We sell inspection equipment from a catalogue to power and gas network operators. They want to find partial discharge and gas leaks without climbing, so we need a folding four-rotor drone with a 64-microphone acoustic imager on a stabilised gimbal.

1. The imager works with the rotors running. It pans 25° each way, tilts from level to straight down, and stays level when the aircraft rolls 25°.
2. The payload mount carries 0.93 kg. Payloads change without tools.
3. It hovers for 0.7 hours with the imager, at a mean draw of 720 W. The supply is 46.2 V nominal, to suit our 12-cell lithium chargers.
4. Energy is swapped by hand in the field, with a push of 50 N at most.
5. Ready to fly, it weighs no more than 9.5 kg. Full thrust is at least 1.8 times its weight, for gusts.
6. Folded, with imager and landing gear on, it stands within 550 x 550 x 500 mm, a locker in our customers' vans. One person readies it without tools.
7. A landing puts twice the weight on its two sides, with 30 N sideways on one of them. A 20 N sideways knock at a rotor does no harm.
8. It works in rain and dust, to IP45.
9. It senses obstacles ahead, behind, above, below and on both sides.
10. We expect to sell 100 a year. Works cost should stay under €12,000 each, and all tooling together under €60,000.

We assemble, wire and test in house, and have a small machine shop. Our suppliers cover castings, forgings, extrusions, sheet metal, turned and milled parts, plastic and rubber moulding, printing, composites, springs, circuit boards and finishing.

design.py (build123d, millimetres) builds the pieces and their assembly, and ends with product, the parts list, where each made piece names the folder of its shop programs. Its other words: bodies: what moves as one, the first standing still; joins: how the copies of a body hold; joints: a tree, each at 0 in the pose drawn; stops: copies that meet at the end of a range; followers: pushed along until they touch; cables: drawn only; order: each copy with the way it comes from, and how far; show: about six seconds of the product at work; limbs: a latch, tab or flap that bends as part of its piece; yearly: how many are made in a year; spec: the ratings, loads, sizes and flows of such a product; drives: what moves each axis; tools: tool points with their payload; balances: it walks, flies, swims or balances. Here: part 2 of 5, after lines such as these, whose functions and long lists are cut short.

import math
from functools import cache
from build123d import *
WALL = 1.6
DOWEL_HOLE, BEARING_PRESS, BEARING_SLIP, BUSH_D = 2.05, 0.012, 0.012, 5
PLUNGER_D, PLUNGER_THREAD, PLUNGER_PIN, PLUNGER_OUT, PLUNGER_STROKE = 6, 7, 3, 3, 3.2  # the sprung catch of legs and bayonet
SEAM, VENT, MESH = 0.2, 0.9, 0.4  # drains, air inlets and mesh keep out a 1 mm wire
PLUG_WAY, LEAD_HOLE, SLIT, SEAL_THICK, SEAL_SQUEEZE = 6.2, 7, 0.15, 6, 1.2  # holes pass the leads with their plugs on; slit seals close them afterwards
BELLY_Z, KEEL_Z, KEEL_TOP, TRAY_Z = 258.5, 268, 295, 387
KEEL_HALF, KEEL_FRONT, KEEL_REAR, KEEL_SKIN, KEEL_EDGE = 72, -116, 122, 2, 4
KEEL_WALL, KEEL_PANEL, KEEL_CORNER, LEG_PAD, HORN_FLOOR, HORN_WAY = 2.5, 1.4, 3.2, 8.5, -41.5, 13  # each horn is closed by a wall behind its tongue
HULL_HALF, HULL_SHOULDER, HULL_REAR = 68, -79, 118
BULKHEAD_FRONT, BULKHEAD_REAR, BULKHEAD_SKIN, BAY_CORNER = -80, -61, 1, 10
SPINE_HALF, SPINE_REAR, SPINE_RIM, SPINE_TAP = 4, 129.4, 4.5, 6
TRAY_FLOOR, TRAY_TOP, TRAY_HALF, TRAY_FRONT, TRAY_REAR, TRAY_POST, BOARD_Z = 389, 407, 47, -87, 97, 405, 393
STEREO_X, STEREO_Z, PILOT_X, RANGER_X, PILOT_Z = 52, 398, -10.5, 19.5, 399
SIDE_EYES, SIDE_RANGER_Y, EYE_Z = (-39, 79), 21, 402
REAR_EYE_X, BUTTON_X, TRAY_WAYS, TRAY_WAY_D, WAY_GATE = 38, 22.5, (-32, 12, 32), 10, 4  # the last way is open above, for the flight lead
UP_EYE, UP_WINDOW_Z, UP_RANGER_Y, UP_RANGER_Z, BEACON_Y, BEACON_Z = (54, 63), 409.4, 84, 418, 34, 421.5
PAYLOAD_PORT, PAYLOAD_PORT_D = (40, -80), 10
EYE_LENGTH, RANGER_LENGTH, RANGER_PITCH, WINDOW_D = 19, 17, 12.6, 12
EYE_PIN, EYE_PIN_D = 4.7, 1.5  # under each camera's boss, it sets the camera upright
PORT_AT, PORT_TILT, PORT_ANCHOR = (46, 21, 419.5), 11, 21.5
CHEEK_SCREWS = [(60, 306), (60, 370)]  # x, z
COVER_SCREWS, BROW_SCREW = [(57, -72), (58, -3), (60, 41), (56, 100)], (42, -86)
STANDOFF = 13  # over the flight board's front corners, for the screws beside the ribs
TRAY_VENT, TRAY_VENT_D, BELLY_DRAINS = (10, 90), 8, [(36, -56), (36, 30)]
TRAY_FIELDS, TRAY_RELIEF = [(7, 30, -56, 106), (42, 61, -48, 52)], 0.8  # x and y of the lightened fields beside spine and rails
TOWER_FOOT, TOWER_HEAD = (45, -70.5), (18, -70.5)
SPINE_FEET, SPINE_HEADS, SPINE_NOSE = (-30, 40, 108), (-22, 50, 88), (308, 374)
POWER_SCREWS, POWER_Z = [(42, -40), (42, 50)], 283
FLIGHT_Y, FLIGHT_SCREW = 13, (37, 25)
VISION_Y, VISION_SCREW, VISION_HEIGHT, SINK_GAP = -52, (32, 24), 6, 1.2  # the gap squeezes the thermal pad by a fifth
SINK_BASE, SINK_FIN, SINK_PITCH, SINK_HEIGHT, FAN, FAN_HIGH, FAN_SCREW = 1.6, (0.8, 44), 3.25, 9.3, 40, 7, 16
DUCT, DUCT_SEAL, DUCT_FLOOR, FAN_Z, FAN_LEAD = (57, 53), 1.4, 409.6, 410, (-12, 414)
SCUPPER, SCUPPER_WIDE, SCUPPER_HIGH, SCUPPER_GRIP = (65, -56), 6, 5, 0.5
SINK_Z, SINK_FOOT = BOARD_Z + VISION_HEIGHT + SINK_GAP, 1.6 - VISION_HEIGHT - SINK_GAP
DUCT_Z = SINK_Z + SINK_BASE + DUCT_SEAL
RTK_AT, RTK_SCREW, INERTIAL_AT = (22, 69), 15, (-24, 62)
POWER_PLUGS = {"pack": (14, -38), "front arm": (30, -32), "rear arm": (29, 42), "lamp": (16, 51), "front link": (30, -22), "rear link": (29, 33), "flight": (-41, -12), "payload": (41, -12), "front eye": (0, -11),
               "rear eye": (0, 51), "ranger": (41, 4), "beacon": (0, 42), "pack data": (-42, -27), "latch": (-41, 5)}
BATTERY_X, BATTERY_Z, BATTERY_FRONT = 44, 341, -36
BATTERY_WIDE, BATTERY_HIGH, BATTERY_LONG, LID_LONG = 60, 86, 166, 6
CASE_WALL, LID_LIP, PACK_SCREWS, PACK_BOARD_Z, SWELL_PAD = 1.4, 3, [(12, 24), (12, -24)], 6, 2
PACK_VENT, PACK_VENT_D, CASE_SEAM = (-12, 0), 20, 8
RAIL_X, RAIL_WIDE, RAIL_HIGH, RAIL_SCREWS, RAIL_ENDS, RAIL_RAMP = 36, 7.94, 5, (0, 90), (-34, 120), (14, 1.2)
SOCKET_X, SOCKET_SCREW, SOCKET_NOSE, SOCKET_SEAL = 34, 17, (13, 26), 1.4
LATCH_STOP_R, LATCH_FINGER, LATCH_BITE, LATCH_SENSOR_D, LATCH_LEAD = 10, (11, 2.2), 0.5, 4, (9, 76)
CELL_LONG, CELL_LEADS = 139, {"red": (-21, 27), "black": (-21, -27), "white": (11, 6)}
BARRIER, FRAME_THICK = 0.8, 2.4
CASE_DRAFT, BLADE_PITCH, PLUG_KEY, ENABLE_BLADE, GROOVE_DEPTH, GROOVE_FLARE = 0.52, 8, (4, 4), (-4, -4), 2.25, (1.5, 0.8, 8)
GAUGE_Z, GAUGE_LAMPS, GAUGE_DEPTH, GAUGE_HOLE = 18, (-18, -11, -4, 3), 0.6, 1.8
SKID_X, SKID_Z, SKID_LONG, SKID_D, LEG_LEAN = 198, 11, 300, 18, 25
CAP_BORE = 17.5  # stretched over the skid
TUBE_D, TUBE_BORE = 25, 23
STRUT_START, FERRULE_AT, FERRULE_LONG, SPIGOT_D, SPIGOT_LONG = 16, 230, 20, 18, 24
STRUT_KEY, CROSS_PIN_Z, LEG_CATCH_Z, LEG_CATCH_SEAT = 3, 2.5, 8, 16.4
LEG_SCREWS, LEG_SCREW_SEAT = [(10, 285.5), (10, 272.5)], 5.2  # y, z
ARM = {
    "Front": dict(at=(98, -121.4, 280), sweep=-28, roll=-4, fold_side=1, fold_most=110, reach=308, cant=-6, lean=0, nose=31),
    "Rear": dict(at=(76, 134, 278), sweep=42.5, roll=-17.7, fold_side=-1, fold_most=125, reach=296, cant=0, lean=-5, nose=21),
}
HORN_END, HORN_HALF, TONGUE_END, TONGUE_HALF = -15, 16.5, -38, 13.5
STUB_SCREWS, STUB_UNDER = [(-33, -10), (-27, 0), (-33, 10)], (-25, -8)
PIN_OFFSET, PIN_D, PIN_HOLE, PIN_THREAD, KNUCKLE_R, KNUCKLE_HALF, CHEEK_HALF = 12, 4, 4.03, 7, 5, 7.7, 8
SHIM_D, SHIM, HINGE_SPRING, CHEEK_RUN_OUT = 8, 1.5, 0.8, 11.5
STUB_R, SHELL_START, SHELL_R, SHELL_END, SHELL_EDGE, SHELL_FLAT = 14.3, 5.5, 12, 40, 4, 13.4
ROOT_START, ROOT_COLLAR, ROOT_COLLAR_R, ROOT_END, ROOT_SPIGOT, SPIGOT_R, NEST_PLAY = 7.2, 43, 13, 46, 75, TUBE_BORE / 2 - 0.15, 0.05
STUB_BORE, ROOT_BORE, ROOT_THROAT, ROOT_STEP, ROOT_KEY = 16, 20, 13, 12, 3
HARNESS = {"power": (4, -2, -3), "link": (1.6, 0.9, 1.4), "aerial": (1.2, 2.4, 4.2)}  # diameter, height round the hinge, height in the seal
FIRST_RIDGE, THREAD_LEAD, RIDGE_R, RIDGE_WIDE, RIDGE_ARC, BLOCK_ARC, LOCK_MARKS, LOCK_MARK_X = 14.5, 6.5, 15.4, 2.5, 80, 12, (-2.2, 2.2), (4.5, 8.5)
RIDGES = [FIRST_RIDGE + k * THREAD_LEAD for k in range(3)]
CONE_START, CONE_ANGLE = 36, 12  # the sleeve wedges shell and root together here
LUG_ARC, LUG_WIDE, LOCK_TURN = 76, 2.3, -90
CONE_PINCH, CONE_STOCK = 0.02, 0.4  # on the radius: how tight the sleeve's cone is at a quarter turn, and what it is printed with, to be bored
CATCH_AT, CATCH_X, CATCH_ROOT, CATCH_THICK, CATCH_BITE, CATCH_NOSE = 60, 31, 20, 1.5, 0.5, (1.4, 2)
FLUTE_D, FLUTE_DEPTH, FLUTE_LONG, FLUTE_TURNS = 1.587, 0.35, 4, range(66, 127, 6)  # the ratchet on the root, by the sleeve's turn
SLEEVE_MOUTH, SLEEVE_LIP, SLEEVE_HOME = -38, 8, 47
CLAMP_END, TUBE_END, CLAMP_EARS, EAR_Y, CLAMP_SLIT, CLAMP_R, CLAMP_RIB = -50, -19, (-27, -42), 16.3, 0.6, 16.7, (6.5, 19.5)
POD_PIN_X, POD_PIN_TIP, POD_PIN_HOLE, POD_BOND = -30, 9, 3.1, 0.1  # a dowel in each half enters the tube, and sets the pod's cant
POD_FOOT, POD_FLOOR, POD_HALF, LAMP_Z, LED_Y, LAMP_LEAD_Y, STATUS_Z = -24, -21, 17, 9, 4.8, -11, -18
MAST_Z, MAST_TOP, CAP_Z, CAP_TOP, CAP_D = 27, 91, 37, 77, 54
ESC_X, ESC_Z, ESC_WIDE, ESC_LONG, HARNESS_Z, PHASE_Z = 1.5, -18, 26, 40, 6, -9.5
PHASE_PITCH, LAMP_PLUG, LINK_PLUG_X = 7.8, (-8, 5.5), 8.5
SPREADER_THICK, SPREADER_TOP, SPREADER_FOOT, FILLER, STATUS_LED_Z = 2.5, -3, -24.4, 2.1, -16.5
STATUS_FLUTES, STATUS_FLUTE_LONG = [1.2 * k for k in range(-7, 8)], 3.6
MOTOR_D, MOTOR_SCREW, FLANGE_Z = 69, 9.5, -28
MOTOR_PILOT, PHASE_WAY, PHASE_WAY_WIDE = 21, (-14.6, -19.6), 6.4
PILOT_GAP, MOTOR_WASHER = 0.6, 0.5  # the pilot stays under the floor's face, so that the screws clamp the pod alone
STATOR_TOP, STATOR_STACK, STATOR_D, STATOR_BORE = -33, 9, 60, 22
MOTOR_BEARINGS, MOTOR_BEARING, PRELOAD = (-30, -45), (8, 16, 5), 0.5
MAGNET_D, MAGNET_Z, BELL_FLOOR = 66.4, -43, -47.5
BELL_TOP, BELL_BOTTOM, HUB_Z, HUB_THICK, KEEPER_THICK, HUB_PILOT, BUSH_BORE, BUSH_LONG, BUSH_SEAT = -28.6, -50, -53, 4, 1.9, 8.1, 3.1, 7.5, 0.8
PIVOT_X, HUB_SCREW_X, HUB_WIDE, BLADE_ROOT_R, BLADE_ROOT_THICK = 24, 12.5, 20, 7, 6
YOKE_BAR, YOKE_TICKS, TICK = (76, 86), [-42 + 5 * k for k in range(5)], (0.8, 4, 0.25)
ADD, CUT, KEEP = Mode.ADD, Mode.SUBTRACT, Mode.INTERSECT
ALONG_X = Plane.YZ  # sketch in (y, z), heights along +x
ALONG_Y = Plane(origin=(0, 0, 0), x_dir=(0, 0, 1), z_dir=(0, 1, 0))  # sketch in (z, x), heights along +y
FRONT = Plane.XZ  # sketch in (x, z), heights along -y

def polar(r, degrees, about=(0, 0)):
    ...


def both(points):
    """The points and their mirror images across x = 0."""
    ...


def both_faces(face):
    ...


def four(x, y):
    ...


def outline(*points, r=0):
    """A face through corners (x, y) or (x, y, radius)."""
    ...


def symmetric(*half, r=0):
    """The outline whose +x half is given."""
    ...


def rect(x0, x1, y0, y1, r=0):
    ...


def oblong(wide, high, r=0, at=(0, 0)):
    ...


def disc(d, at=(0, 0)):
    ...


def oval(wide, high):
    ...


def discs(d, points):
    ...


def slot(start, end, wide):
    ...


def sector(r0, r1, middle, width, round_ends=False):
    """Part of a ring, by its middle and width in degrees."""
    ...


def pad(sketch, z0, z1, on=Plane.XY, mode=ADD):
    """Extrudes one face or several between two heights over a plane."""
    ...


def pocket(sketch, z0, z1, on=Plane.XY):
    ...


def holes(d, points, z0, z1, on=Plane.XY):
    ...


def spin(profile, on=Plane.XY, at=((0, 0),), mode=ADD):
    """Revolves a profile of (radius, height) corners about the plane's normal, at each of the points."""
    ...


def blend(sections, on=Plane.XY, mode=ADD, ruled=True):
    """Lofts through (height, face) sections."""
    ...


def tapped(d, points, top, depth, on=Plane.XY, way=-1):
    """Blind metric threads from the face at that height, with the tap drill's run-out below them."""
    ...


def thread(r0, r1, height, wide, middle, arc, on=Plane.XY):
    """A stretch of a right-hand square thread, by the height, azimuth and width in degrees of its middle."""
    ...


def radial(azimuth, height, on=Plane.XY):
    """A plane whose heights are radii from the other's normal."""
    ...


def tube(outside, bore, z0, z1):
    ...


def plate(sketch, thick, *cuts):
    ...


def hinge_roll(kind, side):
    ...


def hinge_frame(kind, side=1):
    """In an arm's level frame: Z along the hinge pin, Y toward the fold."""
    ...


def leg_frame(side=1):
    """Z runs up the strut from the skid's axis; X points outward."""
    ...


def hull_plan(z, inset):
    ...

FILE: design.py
@cache
def make_cover_seal():
    """A foam strip round the tray's edge, which the top cover squeezes"""
    with BuildPart() as seal:
        pad(hull_plan(TRAY_Z, WALL - 0.5), 0, TRAY_FLOOR - TRAY_Z)
        pipe = SCUPPER_WIDE - 2 * SCUPPER_GRIP
        pocket([tray_plan(), rect(-80, 80, -130, -71), *[oblong(pipe, pipe, 0, p) for p in both([SCUPPER])]], 0, TRAY_FLOOR - TRAY_Z)
    return seal.part


@cache
def make_camera_window():
    return plate(disc(WINDOW_D), 1)


@cache
def make_port_cover():
    """A tab to lift it by at one end; at the other it stays tethered by its bonded stud."""
    with BuildPart() as cover:
        blend([(0, oblong(17, 36, 3.5)), (1.5, oblong(16, 35, 3))])
        pad([slot((0, -16), (0, -PORT_ANCHOR), 5), oblong(8, 6, 2, (0, 18))], 0, 1)
        pad(disc(2.6, (0, -PORT_ANCHOR)), -2.5, 0)
        pad(oblong(12.6, 30.6, 3.3), -2.5, 0)  # squeezed into a 12 x 30 opening
        pocket(oblong(8.8, 26.8, 1.4), -2.5, -0.2)
    return cover.part


@cache
def make_bulkhead():
    """Closed rear wall of the nose tower; its sides show between cheeks and batteries."""
    front, rear, low, high = -BULKHEAD_FRONT, -BULKHEAD_REAR, KEEL_TOP + 2.5, TRAY_Z - 2.5
    foot, head = TOWER_FOOT[0], TOWER_HEAD[0]
    with BuildPart() as wall:
        pad(rect(-HULL_HALF, HULL_HALF, KEEL_TOP, TRAY_Z), rear, front, FRONT)
        pocket(symmetric((foot - 11, low), (foot - 5, low + 5), (foot + 5, low + 5), (foot + 11, low), (HULL_HALF - 2, low), (HULL_HALF - 2, high), (head + 11, high), (head + 5, high - 5), (head - 5, high - 5),
                         (head - 11, high), r=5), rear + 2, front, FRONT)
        pocket([oblong(16, 54, 5, p) for p in both([(15, BATTERY_Z), (54, BATTERY_Z - 3)])], rear + BULKHEAD_SKIN, front, FRONT)
        pocket([oblong(13, 24, 5, p) for p in both([(SOCKET_X, BATTERY_Z)])], rear, front, FRONT)  # the sockets, bedded in silicone, shut these
        holes(2.4, both(CHEEK_SCREWS), rear, rear + 2, FRONT)
        holes(2.7, both([(SOCKET_X, BATTERY_Z + way * SOCKET_SCREW) for way in (1, -1)]), rear, rear + 2, FRONT)
        holes(3.2, [(0, z) for z in SPINE_NOSE], rear, rear + 2, FRONT)
        holes(3, both([TOWER_FOOT]), KEEL_TOP, low + 5)
        holes(3, both([TOWER_HEAD]), high - 5, TRAY_Z)
    return wall.part


@cache
def make_spine():
    """Stands between the batteries, ties keel to tray and carries the latch"""
    low, high, front, post, rear = KEEL_TOP + SPINE_RIM, TRAY_Z - SPINE_RIM, BULKHEAD_REAR + SPINE_RIM, SPINE_FEET[1], 119
    with BuildPart() as spine:
        pad(rect(BULKHEAD_REAR, SPINE_REAR, KEEL_TOP, TRAY_Z), -SPINE_HALF, SPINE_HALF, ALONG_X)
        bays = [[(front, low), (post - 5, low), (front, high - 3)], [(front + 3, high), (post - 2, low + 3), (post - 2, high)], [(post + 2, low + 3), (rear - 3, high), (post + 2, high)],
                [(post + 5, low), (rear, low), (rear, high - 3)]]
        pocket([outline(*bay, r=5) for bay in bays], -SPINE_HALF, SPINE_HALF, ALONG_X)
        tapped(3, [(0, y) for y in SPINE_FEET], KEEL_TOP, SPINE_TAP, way=1)
        tapped(3, [(0, y) for y in SPINE_HEADS], TRAY_Z, SPINE_TAP)
        tapped(3, [(z, 0) for z in SPINE_NOSE], BULKHEAD_REAR, SPINE_TAP, ALONG_Y, 1)
        tapped(3, [(BATTERY_Z, 0)], SPINE_REAR, 6.5, ALONG_Y)
        holes(5.1, [(BATTERY_Z, 0)], SPINE_REAR - BUSH_SEAT, SPINE_REAR, ALONG_Y)
        holes(DOWEL_HOLE, [(BATTERY_Z + LATCH_STOP_R, 0)], SPINE_REAR - 5, SPINE_REAR, ALONG_Y)
        holes(LATCH_SENSOR_D + 0.1, [(BATTERY_Z - LATCH_STOP_R, 0)], 115, SPINE_REAR, ALONG_Y)
    return spine.part


def tray_posts():
    """Under the flight board, the vision module and the RTK receiver."""
    return [(x, FLIGHT_Y + y) for x, y in four(*FLIGHT_SCREW)] + [(x, VISION_Y + y) for x, y in four(*VISION_SCREW)] + [(RTK_AT[0], RTK_AT[1] + way * RTK_SCREW) for way in (1, -1)]


def tray_plan():
    """It is notched round the scuppers."""
    (x, y), half = SCUPPER, SCUPPER_WIDE / 2 + DUCT_SEAL
    return symmetric((57.5, TRAY_FRONT), (65, -78), (65, y - half), (x - half, y - half, 2.5), (x - half, y + half, 2.5), (65, y + half), (65, 106), (56, 114), r=1)


def tray_leads():
    """The inner ends of the holes for the upper cameras' and the button's leads; Z runs outward."""
    return [Plane((side * (TRAY_HALF - 2), UP_EYE[1], BOARD_Z + 1), x_dir=(0, side, 0), z_dir=(side, 0, 0)) for side in (1, -1)] + [Plane((BUTTON_X, TRAY_REAR - 2, EYE_Z), x_dir=(-1, 0, 0), z_dir=(0, 1, 0))]


def tray_eyes():
    """The seats of the cameras on the tray: Z along the line of sight, the locating pin toward -Y."""
    sides = [Plane((side * TRAY_HALF, y, EYE_Z), x_dir=(0, side, 0), z_dir=(side, 0, 0)) for side in (-1, 1) for y in SIDE_EYES]
    rear = [Plane((x, TRAY_REAR, EYE_Z), x_dir=(-1, 0, 0), z_dir=(0, 1, 0)) for x in (-REAR_EYE_X, REAR_EYE_X)]
    front = [FRONT.offset(-TRAY_FRONT).shift_origin((x, TRAY_FRONT, z)) for x, z in ((-STEREO_X, STEREO_Z), (STEREO_X, STEREO_Z), (PILOT_X, PILOT_Z))]
    return [Plane((x, y, TRAY_FLOOR)) for x, y in both([UP_EYE])] + sides + rear + front


@cache
def make_tray():
    """Carries the avionics, and holds the stereo pairs on one stiff piece"""
    with BuildPart() as tray:
        pad(tray_plan(), TRAY_Z, TRAY_FLOOR)
        pad(symmetric((57, TRAY_FRONT), (57, TRAY_FRONT + 2), (TRAY_HALF, TRAY_FRONT + 2, 2.5), (TRAY_HALF, TRAY_REAR, 2)), TRAY_FLOOR, TRAY_TOP)
        pocket(rect(2 - TRAY_HALF, TRAY_HALF - 2, TRAY_FRONT + 2, TRAY_REAR - 2, 5), TRAY_FLOOR, TRAY_TOP)
        pad(discs(7, both(COVER_SCREWS)), TRAY_FLOOR, TRAY_POST)
        pad(discs(6, tray_posts()), TRAY_FLOOR, BOARD_Z)
        (x, y), wall = BROW_SCREW, TRAY_HALF - 2
        pad(both_faces(disc(6, BROW_SCREW)) + both_faces(outline((x, y), (wall + 1, y), (wall + 1, y + 7), (wall, y + 7), (wall, y + 3, 2.5), (x, y + 3))), TRAY_Z, TRAY_TOP)
        tapped(2.5, both(COVER_SCREWS), TRAY_POST, 7)
        tapped(2.5, both([BROW_SCREW]), TRAY_TOP, 7)
        pocket([oblong(12, SCUPPER_WIDE + 2, 0, (x, SCUPPER[1])) for x in (-TRAY_HALF, TRAY_HALF)], DUCT_Z - 2, TRAY_TOP)
        pocket([face for field in TRAY_FIELDS for face in both_faces(rect(*field, 6.5))], TRAY_Z, TRAY_Z + TRAY_RELIEF)
        holes(2.5, tray_posts(), TRAY_Z, BOARD_Z)
        holes(3.2, both([TOWER_HEAD]) + [(0, y) for y in SPINE_HEADS], TRAY_Z, TRAY_FLOOR)
        holes(2.4, both([(RAIL_X, y) for y in RAIL_SCREWS]), TRAY_Z, TRAY_FLOOR)
        for eye in tray_eyes():
            pocket([disc(PLUG_WAY), disc(EYE_PIN_D + 0.05, (0, -EYE_PIN))], -2, 0, eye)
        holes(3.2, both([TRAY_VENT]), TRAY_Z, TRAY_FLOOR)  # under membranes
        holes(TRAY_WAY_D, [(x, PILOT_Z) for x in TRAY_WAYS], -TRAY_FRONT - 2, -TRAY_FRONT, FRONT)  # air and cables
        pocket(oblong(WAY_GATE, 4, 0, (TRAY_WAYS[-1], TRAY_FRONT + 1)), PILOT_Z + 4, TRAY_TOP)
        holes(PLUG_WAY, [(EYE_Z, 0)], TRAY_REAR - 2, TRAY_REAR, ALONG_Y)
        for side in (1, -1):
            holes(PLUG_WAY, [(SIDE_RANGER_Y, EYE_Z)], side * (TRAY_HALF - 2), side * TRAY_HALF, ALONG_X)
        for way in tray_leads():
            holes(LEAD_HOLE, [(0, 0)], 0, 2, way)
    return tray.part


@cache
def make_heat_sink():
    """Stands on four feet, and squeezes a thermal pad on to the vision module; its base is the floor of the air duct"""
    corners = four(*VISION_SCREW)
    with BuildPart() as sink:
        pad(oblong(72, DUCT[1] + 2, 3), 0, SINK_BASE)
        pad([oblong(*SINK_FIN, 0, (k * SINK_PITCH, 0)) for k in range(-6, 7)], SINK_BASE, SINK_HEIGHT)
        pad(discs(6, corners), SINK_FOOT, 0)
        holes(2.7, corners, SINK_FOOT, SINK_BASE)
    return sink.part


@cache
def make_fan():
    corners = four(FAN_SCREW, FAN_SCREW)
    with BuildPart() as fan:
        pad(oblong(FAN, FAN, 3), 0, FAN_HIGH)
        pocket([sector(9, FAN / 2 - 1, 60 * k, 48) for k in range(6)] + discs(2.4, corners), 0, FAN_HIGH)
        holes(5, corners, 0, FAN_HIGH - 2.5)
    return fan.part


@cache
def make_standoff():
    with BuildPart() as standoff:
        pad(outline(*[polar(4 / math.sqrt(3), 60 * k) for k in range(6)]), 0, STANDOFF)
        pad(disc(2.5), -6, 0)
        holes(2.5, [(0, 0)], STANDOFF - 7, STANDOFF)
    return standoff.part


@cache
def make_vision_module():
    with BuildPart() as module:
        pad(oblong(72, 56, 3), 0, 1.6)
        pad(oblong(56, 42, 2), 1.6, VISION_HEIGHT)
        holes(2.7, four(*VISION_SCREW), 0, 1.6)
    return module.part


@cache
def make_rtk_module():
    with BuildPart() as module:
        pad(oblong(34, 38, 2), 0, 1.6)
        pad(oblong(24, 20, 1), 1.6, 4)
        holes(2.7, [(0, RTK_SCREW), (0, -RTK_SCREW)], 0, 1.6)
    return module.part


@cache
def make_inertial_unit():
    return plate(oblong(26, 24, 3), 12)


@cache
def make_inertial_pad():
    return plate(oblong(26, 24, 3), 4, oblong(14, 12, 3))


@cache
def make_vision_camera():
    boss = PLUG_WAY / 2 - 0.02
    with BuildPart() as camera:
        pad(oblong(11, 11, 1), 0, 8)
        spin([(0, -2), (boss, -2), (boss, 8), (4.5, 8), (4.5, EYE_LENGTH), (3.2, EYE_LENGTH), (2.6, EYE_LENGTH - 0.8), (0, EYE_LENGTH - 0.2)])
        pad(disc(EYE_PIN_D, (0, -EYE_PIN)), -1.5, 0)
    return camera.part


@cache
def make_pilot_camera():
    boss = PLUG_WAY / 2 - 0.02
    with BuildPart() as camera:
        spin([(0, -2), (boss, -2), (boss, 0), (9, 0), (9, 20), (12.5, 20), (12.5, 34.5), (10.5, 34.5), (9, 32.5), (8.4, 32.5), (5, 33.6, 10), (0, 34)])
        pad(disc(EYE_PIN_D, (0, -EYE_PIN)), -1.5, 0)
    return camera.part


@cache
def make_rangefinder():
    with BuildPart() as ranger:
        pad(oblong(24, 11, 3.5), 0, RANGER_LENGTH - 3)
        pad(discs(9.6, both([(RANGER_PITCH / 2, 0)])), RANGER_LENGTH - 3, RANGER_LENGTH)
    return ranger.part


@cache
def make_ranger_window():
    return plate(slot((-6.3, 0), (6.3, 0), 12.2), 1)


@cache
def make_beacon():
    with BuildPart() as beacon:
        spin([(0, -5), (5, -5), (5, 0), (9, 0), (9, 1), (7, 2), (5.5, 7, 4.5), (0, 7)])
    return beacon.part

@cache
def make_power_button():
    with BuildPart() as button:
        spin([(0, -11), (4, -11), (4, 0), (5, 0), (4.6, 1), (3.2, 1), (3.2, 1.6), (0, 1.6)])
    return button.part


@cache
def make_belly_lamp():
    with BuildPart() as lamp:
        spin([(0, -5), (5, -5), (5, 0), (7, 0), (6.5, 3), (4.5, 3), (0, 4)])
    return lamp.part


@cache
def make_payload_receptacle():
    """Z runs outward from the belly's skin."""
    r = PAYLOAD_PORT_D / 2
    with BuildPart() as receptacle:
        spin([(0, -7), (r, -7), (r, 0), (6.5, 0), (6.5, 1.5), (4, 1.5), (4, -4.5), (0, -4.5)])
    return receptacle.part


@cache
def make_payload_lead_plug():
    with BuildPart() as plug:
        spin([(0, -4), (4, -4), (4, 1.5), (5, 1.5), (5, 9), (4.2, 10), (2.6, 16), (0, 16)])
    return plug.part


@cache
def make_power_board():
    x, y = POWER_PLUGS["pack"]
    pins = [(POWER_PLUGS[arm][0] + way * 2.5, POWER_PLUGS[arm][1]) for arm in ("front arm", "rear arm") for way in (1, -1)]
    return plate(rect(-48, 48, -46, 56, 3), 1.6, *discs(2.7, both(POWER_SCREWS)), *discs(3, both([(x, y - 3.6), (x, y + 3.6)])), *discs(1.9, both(pins)))


@cache
def make_flight_board():
    return plate(oblong(82, 58, 3), 1.6, *discs(2.7, four(*FLIGHT_SCREW)))


# ---------------------------------------------------------------- Batteries. A pack's Z runs from its plug to its grip, X outward.


def rail_groove(way, wider=0.0, deeper=0.0):
    return oblong(RAIL_WIDE + 0.5 + 2 * wider, 2 * (GROOVE_DEPTH + deeper), 0, (RAIL_X - BATTERY_X, way * BATTERY_HIGH / 2))


def case_taper(z):
    """How much thicker the case's walls are at that height than at its mouth."""
    return (BATTERY_LONG - LID_LONG - z) * math.tan(math.radians(CASE_DRAFT))


def case_room(z, play=0.0):
    """The inside of the case, with a ridge under each groove"""
    t, groove = case_taper(z) + play, RAIL_X - BATTERY_X
    side, top = BATTERY_WIDE / 2 - CASE_WALL - t, BATTERY_HIGH / 2 - CASE_WALL - t
    half = [(side, top, 2.5), (groove + 5.7 + t, top), (groove + 5.7 + t, top - 2.1), (groove - 5.7 - t, top - 2.1), (groove - 5.7 - t, top), (-side, top, 2.5)]
    return outline(*half, *[(x, -y, *r) for x, y, *r in reversed(half)], r=0.8)


@cache
def make_battery_case():
    long, side = BATTERY_LONG - LID_LONG, Plane((BATTERY_WIDE / 2, 0, 0), x_dir=(0, 1, 0), z_dir=(1, 0, 0))
    with BuildPart() as case:
        pad(oblong(BATTERY_WIDE, BATTERY_HIGH, 4), 0, long)
        chamfer(case.edges().group_by(Axis.Z)[0], 0.8)
        blend([(z, case_room(z)) for z in (2.5, long)], mode=CUT)
        for way in (1, -1):
            blend([(0, rail_groove(way, *GROOVE_FLARE[:2])), (GROOVE_FLARE[2], rail_groove(way)), (long, rail_groove(way))], mode=CUT)
        for way in (1, -1):
            pocket(oblong(0.6, BATTERY_HIGH - 8, 0, (way * BATTERY_WIDE / 2, 0)), CASE_SEAM, CASE_SEAM + 0.6)
        spin([(0, 2), (2.85, 2), (2.75, PACK_BOARD_Z), (0, PACK_BOARD_Z)], at=PACK_SCREWS)
        holes(2.4, PACK_SCREWS, 0, PACK_BOARD_Z)
        pocket(oblong(13.2, 26.2, 2, (SOCKET_X - BATTERY_X, 0)), 0, 2.5)
        pocket(oblong(48, 11, 2.5, (0, GAUGE_Z)), -GAUGE_DEPTH, 0, side)  # charge gauge
        holes(GAUGE_HOLE, [(y, GAUGE_Z) for y in GAUGE_LAMPS], -3, 0, side)
    return case.part


@cache
def make_battery_lid():
    """It has no grooves, so that a pack can't go in lid first."""
    with BuildPart() as lid:
        pad(oblong(BATTERY_WIDE, BATTERY_HIGH, 4), 0, LID_LONG)
        chamfer(lid.edges().group_by(Axis.Z)[-1], 1.5)
        pad(case_room(BATTERY_LONG - LID_LONG, 0.15), -LID_LIP, 0)  # sealed into the case
        pocket(oblong(53, 75, 3), -LID_LIP, LID_LONG - 3)
        holes(4, [PACK_VENT, *[polar(5.5, 60 * k, PACK_VENT) for k in range(6)]], 0, LID_LONG)  # gas from the cells leaves here
        pocket([oblong(22, 2.5, 1, (12, y)) for y in range(-24, 25, 8)], LID_LONG - 1, LID_LONG)  # grip
    return lid.part


@cache
def make_cell_stack():
    """Twelve pouch cells side by side, with their heater foil and wrap."""
    start = BATTERY_LONG - LID_LONG - CELL_LONG
    with BuildPart() as stack:
        blend([(z - start, oblong(BATTERY_WIDE - 2 * (CASE_WALL + case_taper(z) + SWELL_PAD), BATTERY_HIGH - 2 * (CASE_WALL + case_taper(z) + 2.4), 2)) for z in (start, start + CELL_LONG - LID_LIP - 0.5)])
    return stack.part


@cache
def make_swell_pad():
    """The pair gives the cells 3 mm in which to swell"""
    return plate(oblong(120, 66, 4), SWELL_PAD)


def frame_plan():
    return (oblong(30, 60, 3, (3, 0)) - oblong(22, 36, 3, (3, 0))).faces()[0]


@cache
def make_cell_barrier():
    """Keeps the heater's warmth from the board's frame"""
    return plate(frame_plan(), BARRIER)


@cache
def make_board_frame():
    """Carries the board on the end of the cell stack, so that the pack is wired before it goes into its case"""
    top = BATTERY_LONG - LID_LONG - CELL_LONG - BARRIER
    with BuildPart() as frame:
        pad(frame_plan(), top - FRAME_THICK, top)
        pad(discs(5.4, PACK_SCREWS), PACK_BOARD_Z + 1.6, top - FRAME_THICK)
        holes(1.7, PACK_SCREWS, PACK_BOARD_Z + 1.6, top - 5)
    return frame.part


@cache
def make_battery_board():
    return plate(oblong(54, 66, 3), 1.6, *discs(2.4, PACK_SCREWS), *discs(3, [CELL_LEADS["red"], CELL_LEADS["black"], *[(SOCKET_X - BATTERY_X, way * BLADE_PITCH) for way in (1, -1)]]))


@cache
def make_battery_plug():
    with BuildPart() as plug:
        pad(oblong(13, 26, 2), 0, 6)
        pocket([oblong(1.2, 6, 0, (0, k * BLADE_PITCH)) for k in (-1, 0, 1)] + [oblong(2.4, 4.4, 0, PLUG_KEY), oblong(1.2, 3, 0, ENABLE_BLADE)], 0, 5)
    return plug.part


@cache
def make_battery_socket():
    reach = BATTERY_FRONT - BULKHEAD_REAR
    with BuildPart() as socket:
        pad(oblong(20, 42, 3), 0, reach - SOCKET_SEAL)
        pad(oblong(*SOCKET_NOSE, 2), 0, reach)
        pad(oblong(12, 22, 5), -4, 0)
        pad([oblong(1, 5.2, 0, (0, k * BLADE_PITCH)) for k in (-1, 0, 1)] + [oblong(2, 3.6, 0, PLUG_KEY)], reach, reach + 4.5)
        pad(oblong(1, 2.4, 0, ENABLE_BLADE), reach, reach + 2.5)  # makes last and breaks first
        holes(2.5, [(0, SOCKET_SCREW), (0, -SOCKET_SCREW)], 0, 7)
    return socket.part


@cache
def make_socket_gasket():
    """2 mm foam round the blades, which the pack squeezes by three tenths"""
    return plate(oblong(20, 34, 3), 2, oblong(SOCKET_NOSE[0] + 0.2, SOCKET_NOSE[1] + 0.2, 2.1))


@cache
def make_rail():
    """X runs along the body and Y away from the deck; the ramp lifts a pack on to it"""
    (front, rear), (ramp, tip) = RAIL_ENDS, RAIL_RAMP
    with BuildPart() as rail:
        pad(outline((front, 0), (rear, 0), (rear, tip), (rear - ramp, RAIL_HIGH), (front, RAIL_HIGH)), 0, RAIL_WIDE)
        holes(1.7, [(RAIL_WIDE / 2, x) for x in RAIL_SCREWS], 0, RAIL_HIGH, ALONG_Y)
    return rail.part


@cache
def make_latch():
    """Lies across both packs; a quarter turn frees them. Shut, a sprung finger holds it behind the stop pin, and its magnet faces the sensor"""
    (long, thick), edge = LATCH_FINGER, LATCH_STOP_R + 1.05
    with BuildPart() as latch:
        pad([slot((-26, 0), (26, 0), 18), disc(22), rect(-long - 3, -long + 2, 0, edge + thick), oblong(8, 26, 2, (0, -0.5))], 0, BLADE_ROOT_THICK)
        pocket(rect(2 - long, 12, LATCH_STOP_R - 1.05, 15), 0, BLADE_ROOT_THICK)
        pocket(sector(LATCH_STOP_R - 1.05, edge, 45, 90, True), 0, 2.6)
        pad(rect(2 - long, -1.05, LATCH_STOP_R - 1.5, edge - 0.8), 0, BLADE_ROOT_THICK)
        pad(outline((2 - long, edge), (0.3, edge), (1.4, edge - LATCH_BITE), (2.5, edge), (2.5, edge + thick), (2 - long, edge + thick)), 0, BLADE_ROOT_THICK)
        pad([slot((side * 12, 0), (side * 30, 0), 5) for side in (1, -1)], BLADE_ROOT_THICK, 12)
        holes(5.3, [(0, 0)], 0, BLADE_ROOT_THICK)
        holes(10.6, [(0, 0)], BLADE_ROOT_THICK - 0.3, BLADE_ROOT_THICK)  # seat of the spring
        holes(4.2, [(0, -LATCH_STOP_R)], 0, 2)
    return latch.part


# ---------------------------------------------------------------- Legs


@cache
def make_leg_socket():
    """In the leg's frame, from the top of the ferrule."""
    back = (leg_frame() * Pos(0, 0, FERRULE_AT + FERRULE_LONG)).inverse()
    across, level, catch, bore = Plane(back * ALONG_X.location), Plane(back), radial(180, LEG_CATCH_Z), SPIGOT_D / 2 + 0.015
    with BuildPart() as socket:
        blend([(0, oblong(33, 35, 15.5)), (16, oblong(33.6, 37, 15)), (40, oblong(35, 44, 13.5)), (75, oblong(37, 56, 12))], ruled=False)
        pocket(rect(-40, 40, 200, 330), 0, KEEL_HALF, across)
        pocket(rect(40, 120, -40, 40), KEEL_TOP - 3, 330, level)
        spin([(0, 0), (bore + 0.6, 0), (bore, 0.6), (bore, SPIGOT_LONG + 1), (0, SPIGOT_LONG + 1)], mode=CUT)
        pocket(oblong(3.2, 25), 0, CROSS_PIN_Z + 2)  # the cross pin sets the skid fore and aft
        holes(4.4, both(LEG_SCREWS), KEEL_HALF, 110, across)
        holes(9.4, both(LEG_SCREWS), KEEL_HALF + LEG_SCREW_SEAT, 110, across)
        holes(PLUNGER_D + 1, [(0, 0)], 0, LEG_CATCH_SEAT, catch)  # for the plunger's heat-set insert
        holes(10.5, [(0, 0)], LEG_CATCH_SEAT, 22, catch)
    return socket.part


@cache
def make_ferrule():
    top, r = FERRULE_LONG + SPIGOT_LONG, SPIGOT_D / 2 - 0.03
    with BuildPart() as ferrule:
        spin([(TUBE_D / 2 + 0.1, 0), (15, 0), (15.5, 0.5), (15.5, FERRULE_LONG - 0.5), (15, FERRULE_LONG), (r, FERRULE_LONG), (r, top - 0.8), (r - 0.8, top), (4, top), (4, FERRULE_LONG - 3), (TUBE_D / 2 + 0.1, FERRULE_LONG - 3)])
        holes(3.1, [(0, 0)], -10, 10, radial(90, FERRULE_LONG + CROSS_PIN_Z))
        holes(PLUNGER_PIN + 0.2, [(0, 0)], -10, 10, radial(0, FERRULE_LONG + LEG_CATCH_Z))
        holes(DOWEL_HOLE, [(0, 0)], 10, 16, radial(180, FERRULE_LONG - 3 - STRUT_KEY / 2))
    return ferrule.part


@cache
def make_strut():
    """Notches at both ends key it to tee and ferrule"""
    end = FERRULE_AT + FERRULE_LONG - 3
    with BuildPart() as strut:
        add(tube(TUBE_D, TUBE_BORE, STRUT_START, end))
        for z0, z1 in ((STRUT_START, STRUT_START + STRUT_KEY), (end - STRUT_KEY, end)):
            pocket(oblong(4, 2.1, 0, (-TUBE_D / 2, 0)), z0, z1)
    return strut.part


@cache
def make_skid():
    return tube(SKID_D, SKID_D - 2, -SKID_LONG / 2, SKID_LONG / 2)


@cache
def make_tee():
    with BuildPart() as tee:
        blend([(0, oval(21.2, 48)), (7, oval(23.6, 39)), (14, oval(28.6, 33)), (22, oval(30.2, 30.8)), (30, oval(29.8, 30)), (38, oval(29, 29.2))], ruled=False)
        spin([(0, -26), (10.4, -26), (10.9, -18), (10.9, 18), (10.4, 26), (0, 26)], ALONG_Y)
        holes(SKID_D + 0.3, [(0, 0)], -27, 27, ALONG_Y)
        holes(TUBE_D + 0.3, [(0, 0)], STRUT_START, 39)
        holes(16, [(0, 0)], 0, STRUT_START)
        pad(oblong(3, 1.9, 0, (-TUBE_D / 2, 0)), STRUT_START, STRUT_START + STRUT_KEY - 0.3)
    return tee.part


@cache
def make_skid_cap():
    """Z runs outward from the skid's end; the flat lies on the floor."""
    bore = CAP_BORE / 2
    with BuildPart() as cap:
        spin([(0, 0), (bore, 0), (bore, -13), (11.3, -13), (12.8, -10), (12.8, -7.4), (12.3, -7), (12.3, -6), (13, -5.6), (13, -3.4), (12.4, -3), (12.4, -2), (13, -1.6), (13, 2), (12, 3), (0, 3)])
        pad(Rot(0, 0, LEG_LEAN) * oblong(23, 0.5), 3, 3.2)  # seam
        pocket(rect(-15, 15, -15, -SKID_Z), -14, 4)
    return cap.part


# ---------------------------------------------------------------- Arms


def cone_r(x):
    return STUB_R - (x - CONE_START) * math.tan(math.radians(CONE_ANGLE))


def stub(kind, side):
    """The fixed half of a hinge, in the hinge's frame: a tongue in the keel's horn, two lugs, and a threaded shell in which the root nests."""
    arm, turn = ARM[kind], hinge_frame(kind, side).inverse()
    level, across, z = Plane(turn), Plane(turn * ALONG_X.location), arm["at"][2]
    pin, most, wall, waist = (0, PIN_OFFSET), arm["fold_most"], -SHELL_START, KEEL_TOP - 15 - z
    back = polar(STUB_R - PIN_OFFSET, most + 90, pin)
    foot, tip = polar((wall - back[0]) / math.cos(math.radians(most)), most, back), polar(11.5, most, back)
    block = (RIDGE_ARC - BLOCK_ARC) / 2
    with BuildPart() as part:
        spin([(0, HORN_END), (STUB_R - 2.5, HORN_END), (STUB_R, HORN_END + 2.5), (STUB_R, CONE_START), (cone_r(SHELL_END), SHELL_END), (0, SHELL_END)], ALONG_X)
        blend([(HORN_END, oblong(31.4, 28.6, 5.5, (0, waist))), (HORN_END + 2, oblong(30.6, 28.2, 8, (0, waist / 2))), (HORN_END + 6, oblong(27.6, 27.6, 13.5))], across, ruled=False)
        for x in RIDGES:
            thread(STUB_R - 1, RIDGE_R, x, RIDGE_WIDE, 180, RIDGE_ARC, ALONG_X)
        thread(STUB_R - 1, RIDGE_R, RIDGES[-1] + THREAD_LEAD * (1 + block / 360), RIDGE_WIDE, 180 + block, BLOCK_ARC, ALONG_X)  # the sleeve can't turn before it is home; on the thread's line
        pad(symmetric((SHELL_START, 1.5), (SHELL_START, PIN_OFFSET + SHELL_START, SHELL_START)), -STUB_R, STUB_R)
        pocket(rect(SHELL_START, 50, SHELL_EDGE, 20), -20, 20)
        pocket(outline((-SHELL_R, -SHELL_R, SHELL_R), (20, -SHELL_R), (20, SHELL_R), (-SHELL_R, SHELL_R, SHELL_R)), SHELL_START, 50, ALONG_X)
        cheek = [(PIN_OFFSET - SHELL_START, CHEEK_HALF), (15.2, CHEEK_HALF), (18, CHEEK_HALF + 1.4)]  # its lead-in presses the knuckle's shim down
        pocket(outline(*cheek, *[(y, -half) for y, half in reversed(cheek)]), wall, SHELL_START, ALONG_X)
        pad(outline((wall, 11), foot, tip, (tip[0] - 2.5, tip[1]), (HORN_END, 18), (HORN_END, 11)), -4, 4)  # fold stop
        for way in (1, -1):
            pocket(rect(7, SHELL_END, -10, 10), *sorted((way * SHELL_FLAT, way * 16)))
        pocket([slot((way * 6, wall - 1), (way * 6, 0), 4) for way in (1, -1)], CHEEK_RUN_OUT, 16, ALONG_Y)  # the cutter's run-out behind the cheeks
        pocket([slot(*[(x, mark) for x in LOCK_MARK_X], TICK[0]) for mark in LOCK_MARKS], STUB_R - 0.45, 16, FRONT)
        pad(rect(TONGUE_END, HORN_END, -TONGUE_HALF, TONGUE_HALF), KEEL_Z - z, KEEL_TOP - KEEL_SKIN - z, level)
        holes(PIN_HOLE, [pin], -16, 16)
        holes(STUB_BORE, [(0, 0)], TONGUE_END, SHELL_START, ALONG_X)
        tapped(3, STUB_SCREWS, KEEL_TOP - KEEL_SKIN - z, 7.5, level)
        tapped(2.5, [(STUB_UNDER[0], side * STUB_UNDER[1])], KEEL_Z - z, 6.5, level, 1)
    return part.part


@cache
def make_front_right_stub():
    return stub("Front", 1)


@cache
def make_rear_right_stub():
    return stub("Rear", 1)


@cache
def make_front_left_stub():
    return stub("Front", -1)


@cache
def make_rear_left_stub():
    return stub("Rear", -1)


@cache
def make_horn_seal():
    """Closed-cell foam, slit to the three leads; the hole in the horn's wall squeezes the slit shut"""
    return plate(disc(HORN_WAY + 2 * SEAL_SQUEEZE), SEAL_THICK, *[disc(d, (0, z)) for d, _, z in HARNESS.values()], rect(-SLIT / 2, SLIT / 2, HARNESS["power"][2], HORN_WAY))


def flutes():
    """The axes of the ratchet's flutes, across the root."""
    return [polar(STUB_R - FLUTE_DEPTH + FLUTE_D / 2, CATCH_AT - turn) for turn in FLUTE_TURNS]


@cache
def make_arm_root():
    """Folds toward +Y about the pin; its spigot is keyed and bonded into the tube."""
    nest, spigot, pin, ledge, heel = SHELL_R - NEST_PLAY, SPIGOT_R, (0, PIN_OFFSET), SHELL_EDGE + 0.3, PIN_OFFSET - KNUCKLE_R
    with BuildPart() as root:
        spin([(0, ROOT_START), (STUB_R, ROOT_START), (STUB_R, CONE_START), (cone_r(SHELL_END), SHELL_END), (0, SHELL_END)], ALONG_X)
        pad(outline((-nest, -nest, nest), (ledge, -nest), (ledge, -20), (20, -20), (20, 20), (ledge, 20), (ledge, nest), (-nest, nest, nest)), 0, 50, ALONG_X, KEEP)
        spin([(0, SHELL_END), (nest, SHELL_END), (nest, ROOT_COLLAR), (ROOT_COLLAR_R, ROOT_COLLAR), (ROOT_COLLAR_R, ROOT_END), (spigot, ROOT_END), (spigot, ROOT_SPIGOT - 0.6), (spigot - 0.6, ROOT_SPIGOT), (0, ROOT_SPIGOT)], ALONG_X)
        pad([disc(2 * KNUCKLE_R, pin), outline((0, heel), (ROOT_START, heel, 2.5), (ROOT_START, 4), (8, 4), (8, 12), (ROOT_START, 12), (ROOT_START, STUB_R), (0, STUB_R))], -KNUCKLE_HALF, KNUCKLE_HALF)
        spin([(0, 0), (ROOT_THROAT / 2, 0), (ROOT_THROAT / 2, ROOT_STEP), (ROOT_BORE / 2, ROOT_STEP), (ROOT_BORE / 2, ROOT_SPIGOT), (0, ROOT_SPIGOT)], ALONG_X, mode=CUT)
        holes(PIN_HOLE, [pin], -10, 10)
        holes(SHIM_D + 0.1, [pin], CHEEK_HALF - SHIM - HINGE_SPRING, 10)  # the shims and their spring lie captive
        holes(SHIM_D + 0.1, [pin], -10, SHIM - CHEEK_HALF)
        holes(DOWEL_HOLE, [(0, 0)], 0, 12, radial(0, ROOT_END + ROOT_KEY / 2, ALONG_X))
        r, start, end = FLUTE_D / 2, CATCH_X - (FLUTE_LONG + FLUTE_D) / 2, CATCH_X + (FLUTE_LONG + FLUTE_D) / 2
        for flute in flutes():
            spin([(0, start), (r, start, r), (r, end, r), (0, end)], ALONG_X, [flute], CUT)
    return root.part


@cache
def make_hinge_pin():
    """A shoulder screw, ground to f9. Z = 0 is the underside of the head."""
    shoulder, r = 0.6 - 2 * STUB_R, (PIN_D - 0.03) / 2
    with BuildPart() as pin:
        spin([(0, 1.8), (3, 1.8), (3.75, 1.05), (3.75, 0), (r, 0), (r, shoulder), (1.5, shoulder), (1.5, shoulder - PIN_THREAD + 0.4), (1.1, shoulder - PIN_THREAD), (0, shoulder - PIN_THREAD)])
        pocket(outline(*[polar(1.45, 60 * k) for k in range(6)]), 0.2, 2)
    return pin.part


def sleeve_cone():
    """Radius and height of its narrow and its wide end."""
    return [(cone_r(x) - CONE_PINCH, x - SLEEVE_HOME) for x in (SHELL_END + 0.8, CONE_START + 0.5)]


@cache
def make_sleeve():
    """Z runs outward along the arm from the lip's inner face, X through the catch. It slides on beside the stub's thread; about a quarter turn draws its bored cone tight, and the catch holds it in the root's ratchet."""
    bore, lip, lugs = RIDGE_R + 0.3, TUBE_D / 2 + 0.25, 180 - LOCK_TURN - CATCH_AT
    cone, (wide, long) = sleeve_cone(), CATCH_NOSE
    root, nose = CATCH_ROOT - SLEEVE_HOME, CATCH_X - SLEEVE_HOME
    with BuildPart() as sleeve:
        spin([(bore + 0.1, SLEEVE_MOUTH + 0.6), (bore + 0.7, SLEEVE_MOUTH), (18, SLEEVE_MOUTH), (19.8, SLEEVE_MOUTH + 3.5, 3), (20.2, -12, 5), (16.5, -3, 3), (15.8, SLEEVE_LIP - 1), (15, SLEEVE_LIP), (lip, SLEEVE_LIP), (lip, 5.1), (13.75, 5.1), (13.75, 2.9), (lip, 2.9),
              (lip, 0), (cone[0][0], 0), *cone, (bore, cone[1][1])])
        for x in RIDGES:
            thread(STUB_R + 0.25, bore + 0.5, x - (RIDGE_WIDE + LUG_WIDE) / 2 - SLEEVE_HOME, LUG_WIDE, lugs, LUG_ARC)
        pad(sector(STUB_R + 0.25, bore + 0.5, lugs + 180, LUG_ARC), SLEEVE_MOUTH + 1, SLEEVE_MOUTH + 6)
        pad(slot((STUB_R - CATCH_BITE + wide / 2, 0), (bore + 0.5, 0), wide), nose - long / 2, nose + long / 2)
        pocket([sector(bore + CATCH_THICK, bore + CATCH_THICK + 0.8, 0, 34), *[sector(bore - 0.1, bore + CATCH_THICK, way * 15.5, 3) for way in (1, -1)]], root, nose + 2.5)  # frees the catch under the skin
        pocket(sector(bore - 0.1, bore + CATCH_THICK + 0.8, 0, 34), nose + 2.5, nose + 3.3)
        holes(2, [polar(20.2, middle - CATCH_AT + 9 * k) for middle in (0, 180) for k in range(-6, 7)], SLEEVE_MOUTH, -8)
    return sleeve.part


def arm_tube(kind):
    """The pod's dowels enter the cross hole. Of the two notches, one takes the root's key on the left arm and the other on the right"""
    end = ARM[kind]["reach"] + TUBE_END
    with BuildPart() as part:
        add(tube(TUBE_D, TUBE_BORE, ROOT_END, end))
        holes(POD_PIN_HOLE, [(ARM[kind]["reach"] + POD_PIN_X, 0)], -TUBE_D, TUBE_D, ALONG_Y)
        pocket([Rot(0, 0, hinge_roll(kind, side) - side * ARM[kind]["cant"]) * oblong(4, 2.1, 0, (TUBE_D / 2, 0)) for side in (1, -1)], ROOT_END, ROOT_END + ROOT_KEY)
    return part.part


@cache
def make_front_tube():
    return arm_tube("Front")


@cache
def make_rear_tube():
    return arm_tube("Rear")


def tube_planes(kind):
    """In a pod's frame: the level plane through the tube's axis, and the plane across it."""
    lean = Rot(0, ARM[kind]["lean"], 0)
    return Plane(lean), Plane(lean * ALONG_X.location)


@cache
def pod(kind):
    """Both halves of a pod, before they are parted."""
    nose, (level, axial) = ARM[kind]["nose"], tube_planes(kind)
    column = lambda rear, grow=0, r=8: rect(rear, nose + grow / 3, -POD_HALF - grow, POD_HALF + grow, r)
    upper = [(13, column(-18)), (17, column(-6)), (MAST_Z, column(-4))] if kind == "Front" else [(CAP_Z - 5, column(-18))]
    face, ears = Plane((nose, 0, 0), x_dir=(0, 1, 0), z_dir=(1, 0, 0)), [(x, side * EAR_Y) for x in CLAMP_EARS for side in (1, -1)]
    with BuildPart() as part:
        blend([(POD_FOOT, column(-25, 5, 17)), (-21.5, column(-22, 2, 12)), (-17, column(-19.5, 0.5, 9)), (-12, column(-18)), *upper])
        spin([(0, CLAMP_END), (CLAMP_R - 1.5, CLAMP_END), (CLAMP_R, CLAMP_END + 2), (CLAMP_R, -10), (0, -10)], axial)
        pad(outline((-36, -12), (-22, POD_FOOT + 0.5), (-15, POD_FOOT + 0.5), (-15, -12)), -6, 6, FRONT)
        for x in CLAMP_EARS:
            pad(symmetric((13, -12), (20.5, -7, 1), (20.5, 7, 1), (13, 13)), x - 4.5, x + 4.5, axial)
        pad(rect(-CLAMP_RIB[0], CLAMP_RIB[0], 13, CLAMP_RIB[1], 1), CLAMP_END + 2, -4, axial)  # a ridge along the clamp, hollowed to two ribs
        pocket(oblong(22, 2 * CLAMP_RIB[0] - 4, 2, (CLAMP_END + 16, 0)), CLAMP_R + 0.3, CLAMP_RIB[1], level)
        pad(oblong(19, 35, 4, (0, LAMP_Z)), -1, 1, face)
        pad(oblong(24, 8, 3, (0, STATUS_Z)), -6, 1.8, face)
        if kind == "Front":
            pad(rect(-0.8, nose - 2.2, -13.6, 13.6, 6), MAST_Z, MAST_Z + 3)
            pocket(rect(-16, nose - 7, 2.5 - POD_HALF, POD_HALF - 2.5, 4.5), POD_FLOOR, 11.5)
            pocket(rect(ESC_X - 4, nose - 7, 2.5 - POD_HALF, POD_HALF - 2.5, 4.5), 11, MAST_Z - 2)
            pocket(oblong(1.2, 14.2, 0, (18, 0)), MAST_Z - 1, MAST_Z + 3)
            holes(5, [(11, 0)], MAST_Z - 3, MAST_Z + 3)
        else:
            spin([(0, CAP_Z - 7), (18, CAP_Z - 7), (CAP_D / 2 - 0.3, CAP_Z - 1), (CAP_D / 2 - 0.3, CAP_Z), (25.3, CAP_Z), (24.9, CAP_Z + 2.5), (23.4, CAP_Z + 2.5), (23.4, CAP_Z - 1), (0, CAP_Z - 1)])
            pocket(rect(-16, nose - 7, 2.5 - POD_HALF, POD_HALF - 2.5, 4.5), POD_FLOOR, CAP_Z - 3)
            holes(6, [(-6, 0)], CAP_Z - 4, CAP_Z)
        holes(TUBE_D, [(0, 0)], CLAMP_END, TUBE_END, axial)
        holes(20, [(0, 0)], TUBE_END, -10, axial)
        holes(POD_PIN_HOLE, [(POD_PIN_X, 0)], -POD_PIN_TIP - 6, POD_PIN_TIP + 6, level)
        holes(2.3, ears, -13, 0, level)
        holes(3.1, ears, 0, 15, level)
        holes(5.9, ears, 5, 18, level)
        pocket(oblong(15.4, 31.4, 3, (0, LAMP_Z)), -1, 1, face)
        pocket(oblong(13, 29, 2, (0, LAMP_Z)), -4, 0, face)
        holes(4, [(0, LAMP_Z + LAMP_LEAD_Y)], -8, 0, face)
        pocket(oblong(20.4, 5, 2, (0, STATUS_Z)), -0.2, 2, face)
        pocket(oblong(14, 2.4, 1, (0, STATUS_Z)), -8, 0, face)
        holes(3.3, four(MOTOR_SCREW, MOTOR_SCREW), POD_FOOT, POD_FLOOR)
        pocket([disc(MOTOR_PILOT + 0.3), oblong(8, PHASE_WAY_WIDE + 0.6, 2, (-12, 0))], POD_FOOT, POD_FLOOR)
        pocket(oblong(8, PHASE_WAY_WIDE + 0.6, 2, (-14.5, 0)), POD_FOOT, POD_FOOT + 1.5)
    return part.part


def pod_parting(kind, way, reach):
    """The side view of all that lies above (way = 1) or below the seam. It gapes along the tube for the clamp, and is sealed where it dips under the lamp."""
    slope, slit, seam = -math.tan(math.radians(ARM[kind]["lean"])), way * CLAMP_SLIT / 2, way * SEAM / 2
    return outline((-60, slit - 60 * slope), (-22, slit - 22 * slope), (-20, seam - 20 * slope), (-9, seam - 9 * slope), (4, seam - 12), (40, seam - 12), (40, reach), (-60, reach))


def pod_base(kind):
    """It is pinned and bonded to the tube; the top is clamped on once the bond has set."""
    with BuildPart() as base:
        add(pod(kind))
        pad(pod_parting(kind, -1, -40), -30, 30, FRONT, KEEP)
        holes(TUBE_D + 2 * POD_BOND, [(0, 0)], CLAMP_END, TUBE_END, tube_planes(kind)[1])
        pad([oblong(5.4, 2.8, 0, (ESC_X + 0.8, side * 12.9)) for side in (1, -1)], POD_FLOOR, 0)  # slots for the controller
        pad([oblong(5.4, 2, 0, (ESC_X + 0.8, side * 14.5)) for side in (1, -1)], POD_FLOOR, -12.5)
        pocket(oblong(1.8, ESC_WIDE + 0.2, 0, (ESC_X + 0.8, 0)), ESC_Z, 0)
    return base.part

def pod_top(kind):
    with BuildPart() as top:
        add(pod(kind))
        pad(pod_parting(kind, 1, 60), -30, 30, FRONT, KEEP)
    return top.part


@cache
def make_front_pod_base():
    return pod_base("Front")


@cache
def make_rear_pod_base():
    return pod_base("Rear")


@cache
def make_front_pod_top():
    return pod_top("Front")


@cache
def make_rear_pod_top():
    return pod_top("Rear")


@cache
def make_mast():
    rows = [(MAST_Z, -4, 31, POD_HALF, 8), (MAST_Z + 4, -3, 30.8, 16, 8), (MAST_Z + 12, 1, 30.3, 13.8, 7.5), (MAST_TOP - 1, 8, 28, 11.3, 6.5)]
    section = lambda z, x0, x1, half, r, inset=0.0: (z, rect(x0 + inset, x1 - inset, inset - half, half - inset, r - inset))
    with BuildPart() as mast:
        blend([section(*row) for row in rows] + [section(MAST_TOP, *rows[-1][1:], 1)])
        blend([(MAST_Z, rect(-1, 29, -13.8, 13.8, 6.2)), (MAST_Z + 3.5, rect(-1, 29, -13.8, 13.8, 6.2)), section(*rows[2], 1.4), section(MAST_TOP - 1.5, *rows[3][1:], 1.4)], mode=CUT)
    return mast.part


@cache
def make_rtk_cap():
    with BuildPart() as cap:
        spin([(CAP_D / 2 - 1.5, CAP_Z), (CAP_D / 2, CAP_Z), (21, CAP_TOP - 0.7, 1.2), (0, CAP_TOP), (0, CAP_TOP - 1.5), (19.7, CAP_TOP - 2.2)])
    return cap.part


@cache
def make_rtk_antenna():
    with BuildPart() as antenna:
        spin([(0, 0), (19, 0), (19, 3), (14, 3), (14, 32), (0, 32)])
    return antenna.part


@cache
def make_radio_antenna():
    return plate(oblong(1, 14), 58)


@cache
def make_lamp_lens():
    return plate(oblong(15, 31, 2.8), 2)


@cache
def make_reflector():
    with BuildPart() as reflector:
        pad([*discs(11.4, [(0, -LED_Y), (0, LED_Y)]), slot((0, -11.8), (0, 11.8), 4.6)], 0, 2)
        holes(5.4, [(0, -LED_Y), (0, LED_Y)], 0, 2)
        holes(2, [(0, -11.8), (0, 11.8)], 0, 2)
    return reflector.part


@cache
def make_status_lens():
    with BuildPart() as lens:
        pad(oblong(20, 4.6, 1.8), 0, 2)
        pocket([oblong(0.2, STATUS_FLUTE_LONG, 0, (x, 0)) for x in STATUS_FLUTES], 1.7, 2)
    return lens.part


@cache
def make_lamp_board():
    return plate(oblong(12.6, 28.6, 2), 1)


@cache
def make_controller_board():
    middle = ESC_Z + ESC_LONG / 2
    return plate(oblong(ESC_WIDE, ESC_LONG, 1), 1.6, *discs(2.1, both([(3, HARNESS_Z - middle)])), *discs(1.8, [((k + 0.25) * PHASE_PITCH, PHASE_Z - middle) for k in (-1, 0, 1)]))


@cache
def make_heat_spreader():
    """Stands behind the controller's bridge, and clamps the pod's floor on to the motor base, which lies in the rotor's wash"""
    face, top = ESC_X + 1.6 + FILLER, POD_FLOOR + SPREADER_THICK
    fin = [(face, 11), (6.6, 11), (6.6, 6.3, 4), (9, 3.3)]
    with BuildPart() as spreader:
        pad([oblong(22.4, 22.4), *discs(6.4, four(MOTOR_SCREW, MOTOR_SCREW))], POD_FLOOR, top)
        fillet([e for e in spreader.edges().filter_by(Axis.Z) if min(abs(e.center().X), abs(e.center().Y)) < 7], 3.3)
        pad(outline(*fin, *[(x, -y, *r) for x, y, *r in reversed(fin)]), top, SPREADER_TOP)
        pad(disc(MOTOR_BEARING[1] - 0.1), SPREADER_FOOT, POD_FLOOR)  # pilots it in the bearing's bore, and shuts the outer ring in
        holes(12.5, [(0, 0)], SPREADER_FOOT, POD_FLOOR)
        holes(3.2, four(MOTOR_SCREW, MOTOR_SCREW), POD_FLOOR, top)
        holes(3, [(0, STATUS_LED_Z)], face, 10, ALONG_X)  # for the status light
    return spreader.part


@cache
def make_gap_filler():
    with BuildPart() as filler:
        pad(rect(-11, 11, STATUS_LED_Z + 2, SPREADER_TOP - 1.5), ESC_X + 1.6, ESC_X + 1.6 + FILLER, ALONG_X)
    return filler.part


# ---------------------------------------------------------------- Rotor drives


@cache
def make_motor_base():
    """The lower bearing is pressed in and takes the thrust; the upper one slides, on its preload spring."""
    (upper, lower), (_, outside, wide) = MOTOR_BEARINGS, MOTOR_BEARING
    seat, slip, pilot, top = (outside - BEARING_PRESS) / 2, (outside + BEARING_SLIP) / 2, MOTOR_PILOT / 2, POD_FLOOR - PILOT_GAP
    with BuildPart() as base:
        spin([(slip + 0.3, top), (pilot - 0.3, top), (pilot, top - 0.3), (pilot, POD_FOOT), (MOTOR_D / 2 - 1, POD_FOOT), (MOTOR_D / 2, POD_FOOT - 1), (MOTOR_D / 2, FLANGE_Z), (17.5, FLANGE_Z),
              (17.5, STATOR_TOP), (STATOR_BORE / 2 - 0.02, STATOR_TOP), (STATOR_BORE / 2 - 0.02, lower + 0.5), (STATOR_BORE / 2 - 0.52, lower), (seat + 0.3, lower), (seat, lower + 0.3), (seat, lower + wide),
              (outside / 2 - 1, lower + wide), (outside / 2 - 1, upper - PRELOAD), (slip, upper - PRELOAD), (slip, top - 0.3)])
        pocket([sector(25, 31, middle, 28, True) for middle in (67.5, 112.5, 157.5, 202.5, 247.5, 292.5)], FLANGE_Z, POD_FOOT)
        holes(3, four(MOTOR_SCREW, MOTOR_SCREW), STATOR_TOP, POD_FOOT)
        pocket(slot(*[(x, 0) for x in PHASE_WAY], PHASE_WAY_WIDE), STATOR_TOP, POD_FOOT)  # from the pod to the coils, potted in silicone round the phase wires
    return base.part


def stator(bore, outside, top, stack, slots, overhang):
    """A lamination stack with its coils."""
    root = bore / 2 + 0.42 * (outside - bore) / 2
    with BuildPart() as part:
        pad(disc(outside), top - stack, top)
        pad([sector(root, outside / 2 - 1.2, 360 * k / slots, 290 / slots) for k in range(slots)], top - stack - overhang, top + overhang)
        holes(bore, [(0, 0)], top - stack, top)
    return part.part


@cache
def make_rotor_stator():
    return stator(STATOR_BORE, STATOR_D, STATOR_TOP, STATOR_STACK, 24, 3)


@cache
def make_rotor_magnets():
    return tube(MAGNET_D, STATOR_D + 0.8, MAGNET_Z, MAGNET_Z + 11)


BELL_VENTS = [polar(24.5, 30 + 60 * k) for k in range(6)]


@cache
def make_bell():
    rim, seat, bore = MOTOR_D / 2 - 0.2, MAGNET_D / 2 + 0.03, MOTOR_BEARING[0] / 2
    grooves = [p for z in (-43.6, -45.2, -46.8) for p in ((rim, z), (rim - 0.5, z), (rim - 0.5, z - 0.8), (rim, z - 0.8))]
    with BuildPart() as bell:
        spin([(seat, BELL_TOP), (rim, BELL_TOP), *grooves, (rim, BELL_BOTTOM + 1), (rim - 1, BELL_BOTTOM), (17, BELL_BOTTOM), (17, HUB_Z), (bore, HUB_Z), (bore, BELL_FLOOR), (seat - 1.2, BELL_FLOOR),
              (seat - 1.2, MAGNET_Z), (seat, MAGNET_Z)])
        holes(11, BELL_VENTS, BELL_BOTTOM, BELL_FLOOR)  # cooling air
        holes(3, both([(HUB_SCREW_X, 0)]), HUB_Z, BELL_FLOOR)
    return bell.part


@cache
def make_motor_shaft():
    """Its collar takes the thrust to the lower bearing"""
    r, top, lower = MOTOR_BEARING[0] / 2, MOTOR_BEARINGS[0] + MOTOR_BEARING[2], MOTOR_BEARINGS[1]
    with BuildPart() as shaft:
        spin([(0, top), (r - 0.4, top), (r, top - 0.4), (r, lower), (5.2, lower), (5.2, BELL_FLOOR), (r + 0.015, BELL_FLOOR), (r + 0.015, HUB_Z - 2.1), (r - 0.385, HUB_Z - 2.5), (0, HUB_Z - 2.5)])
        tapped(4, [(0, 0)], top, 9)
    return shaft.part
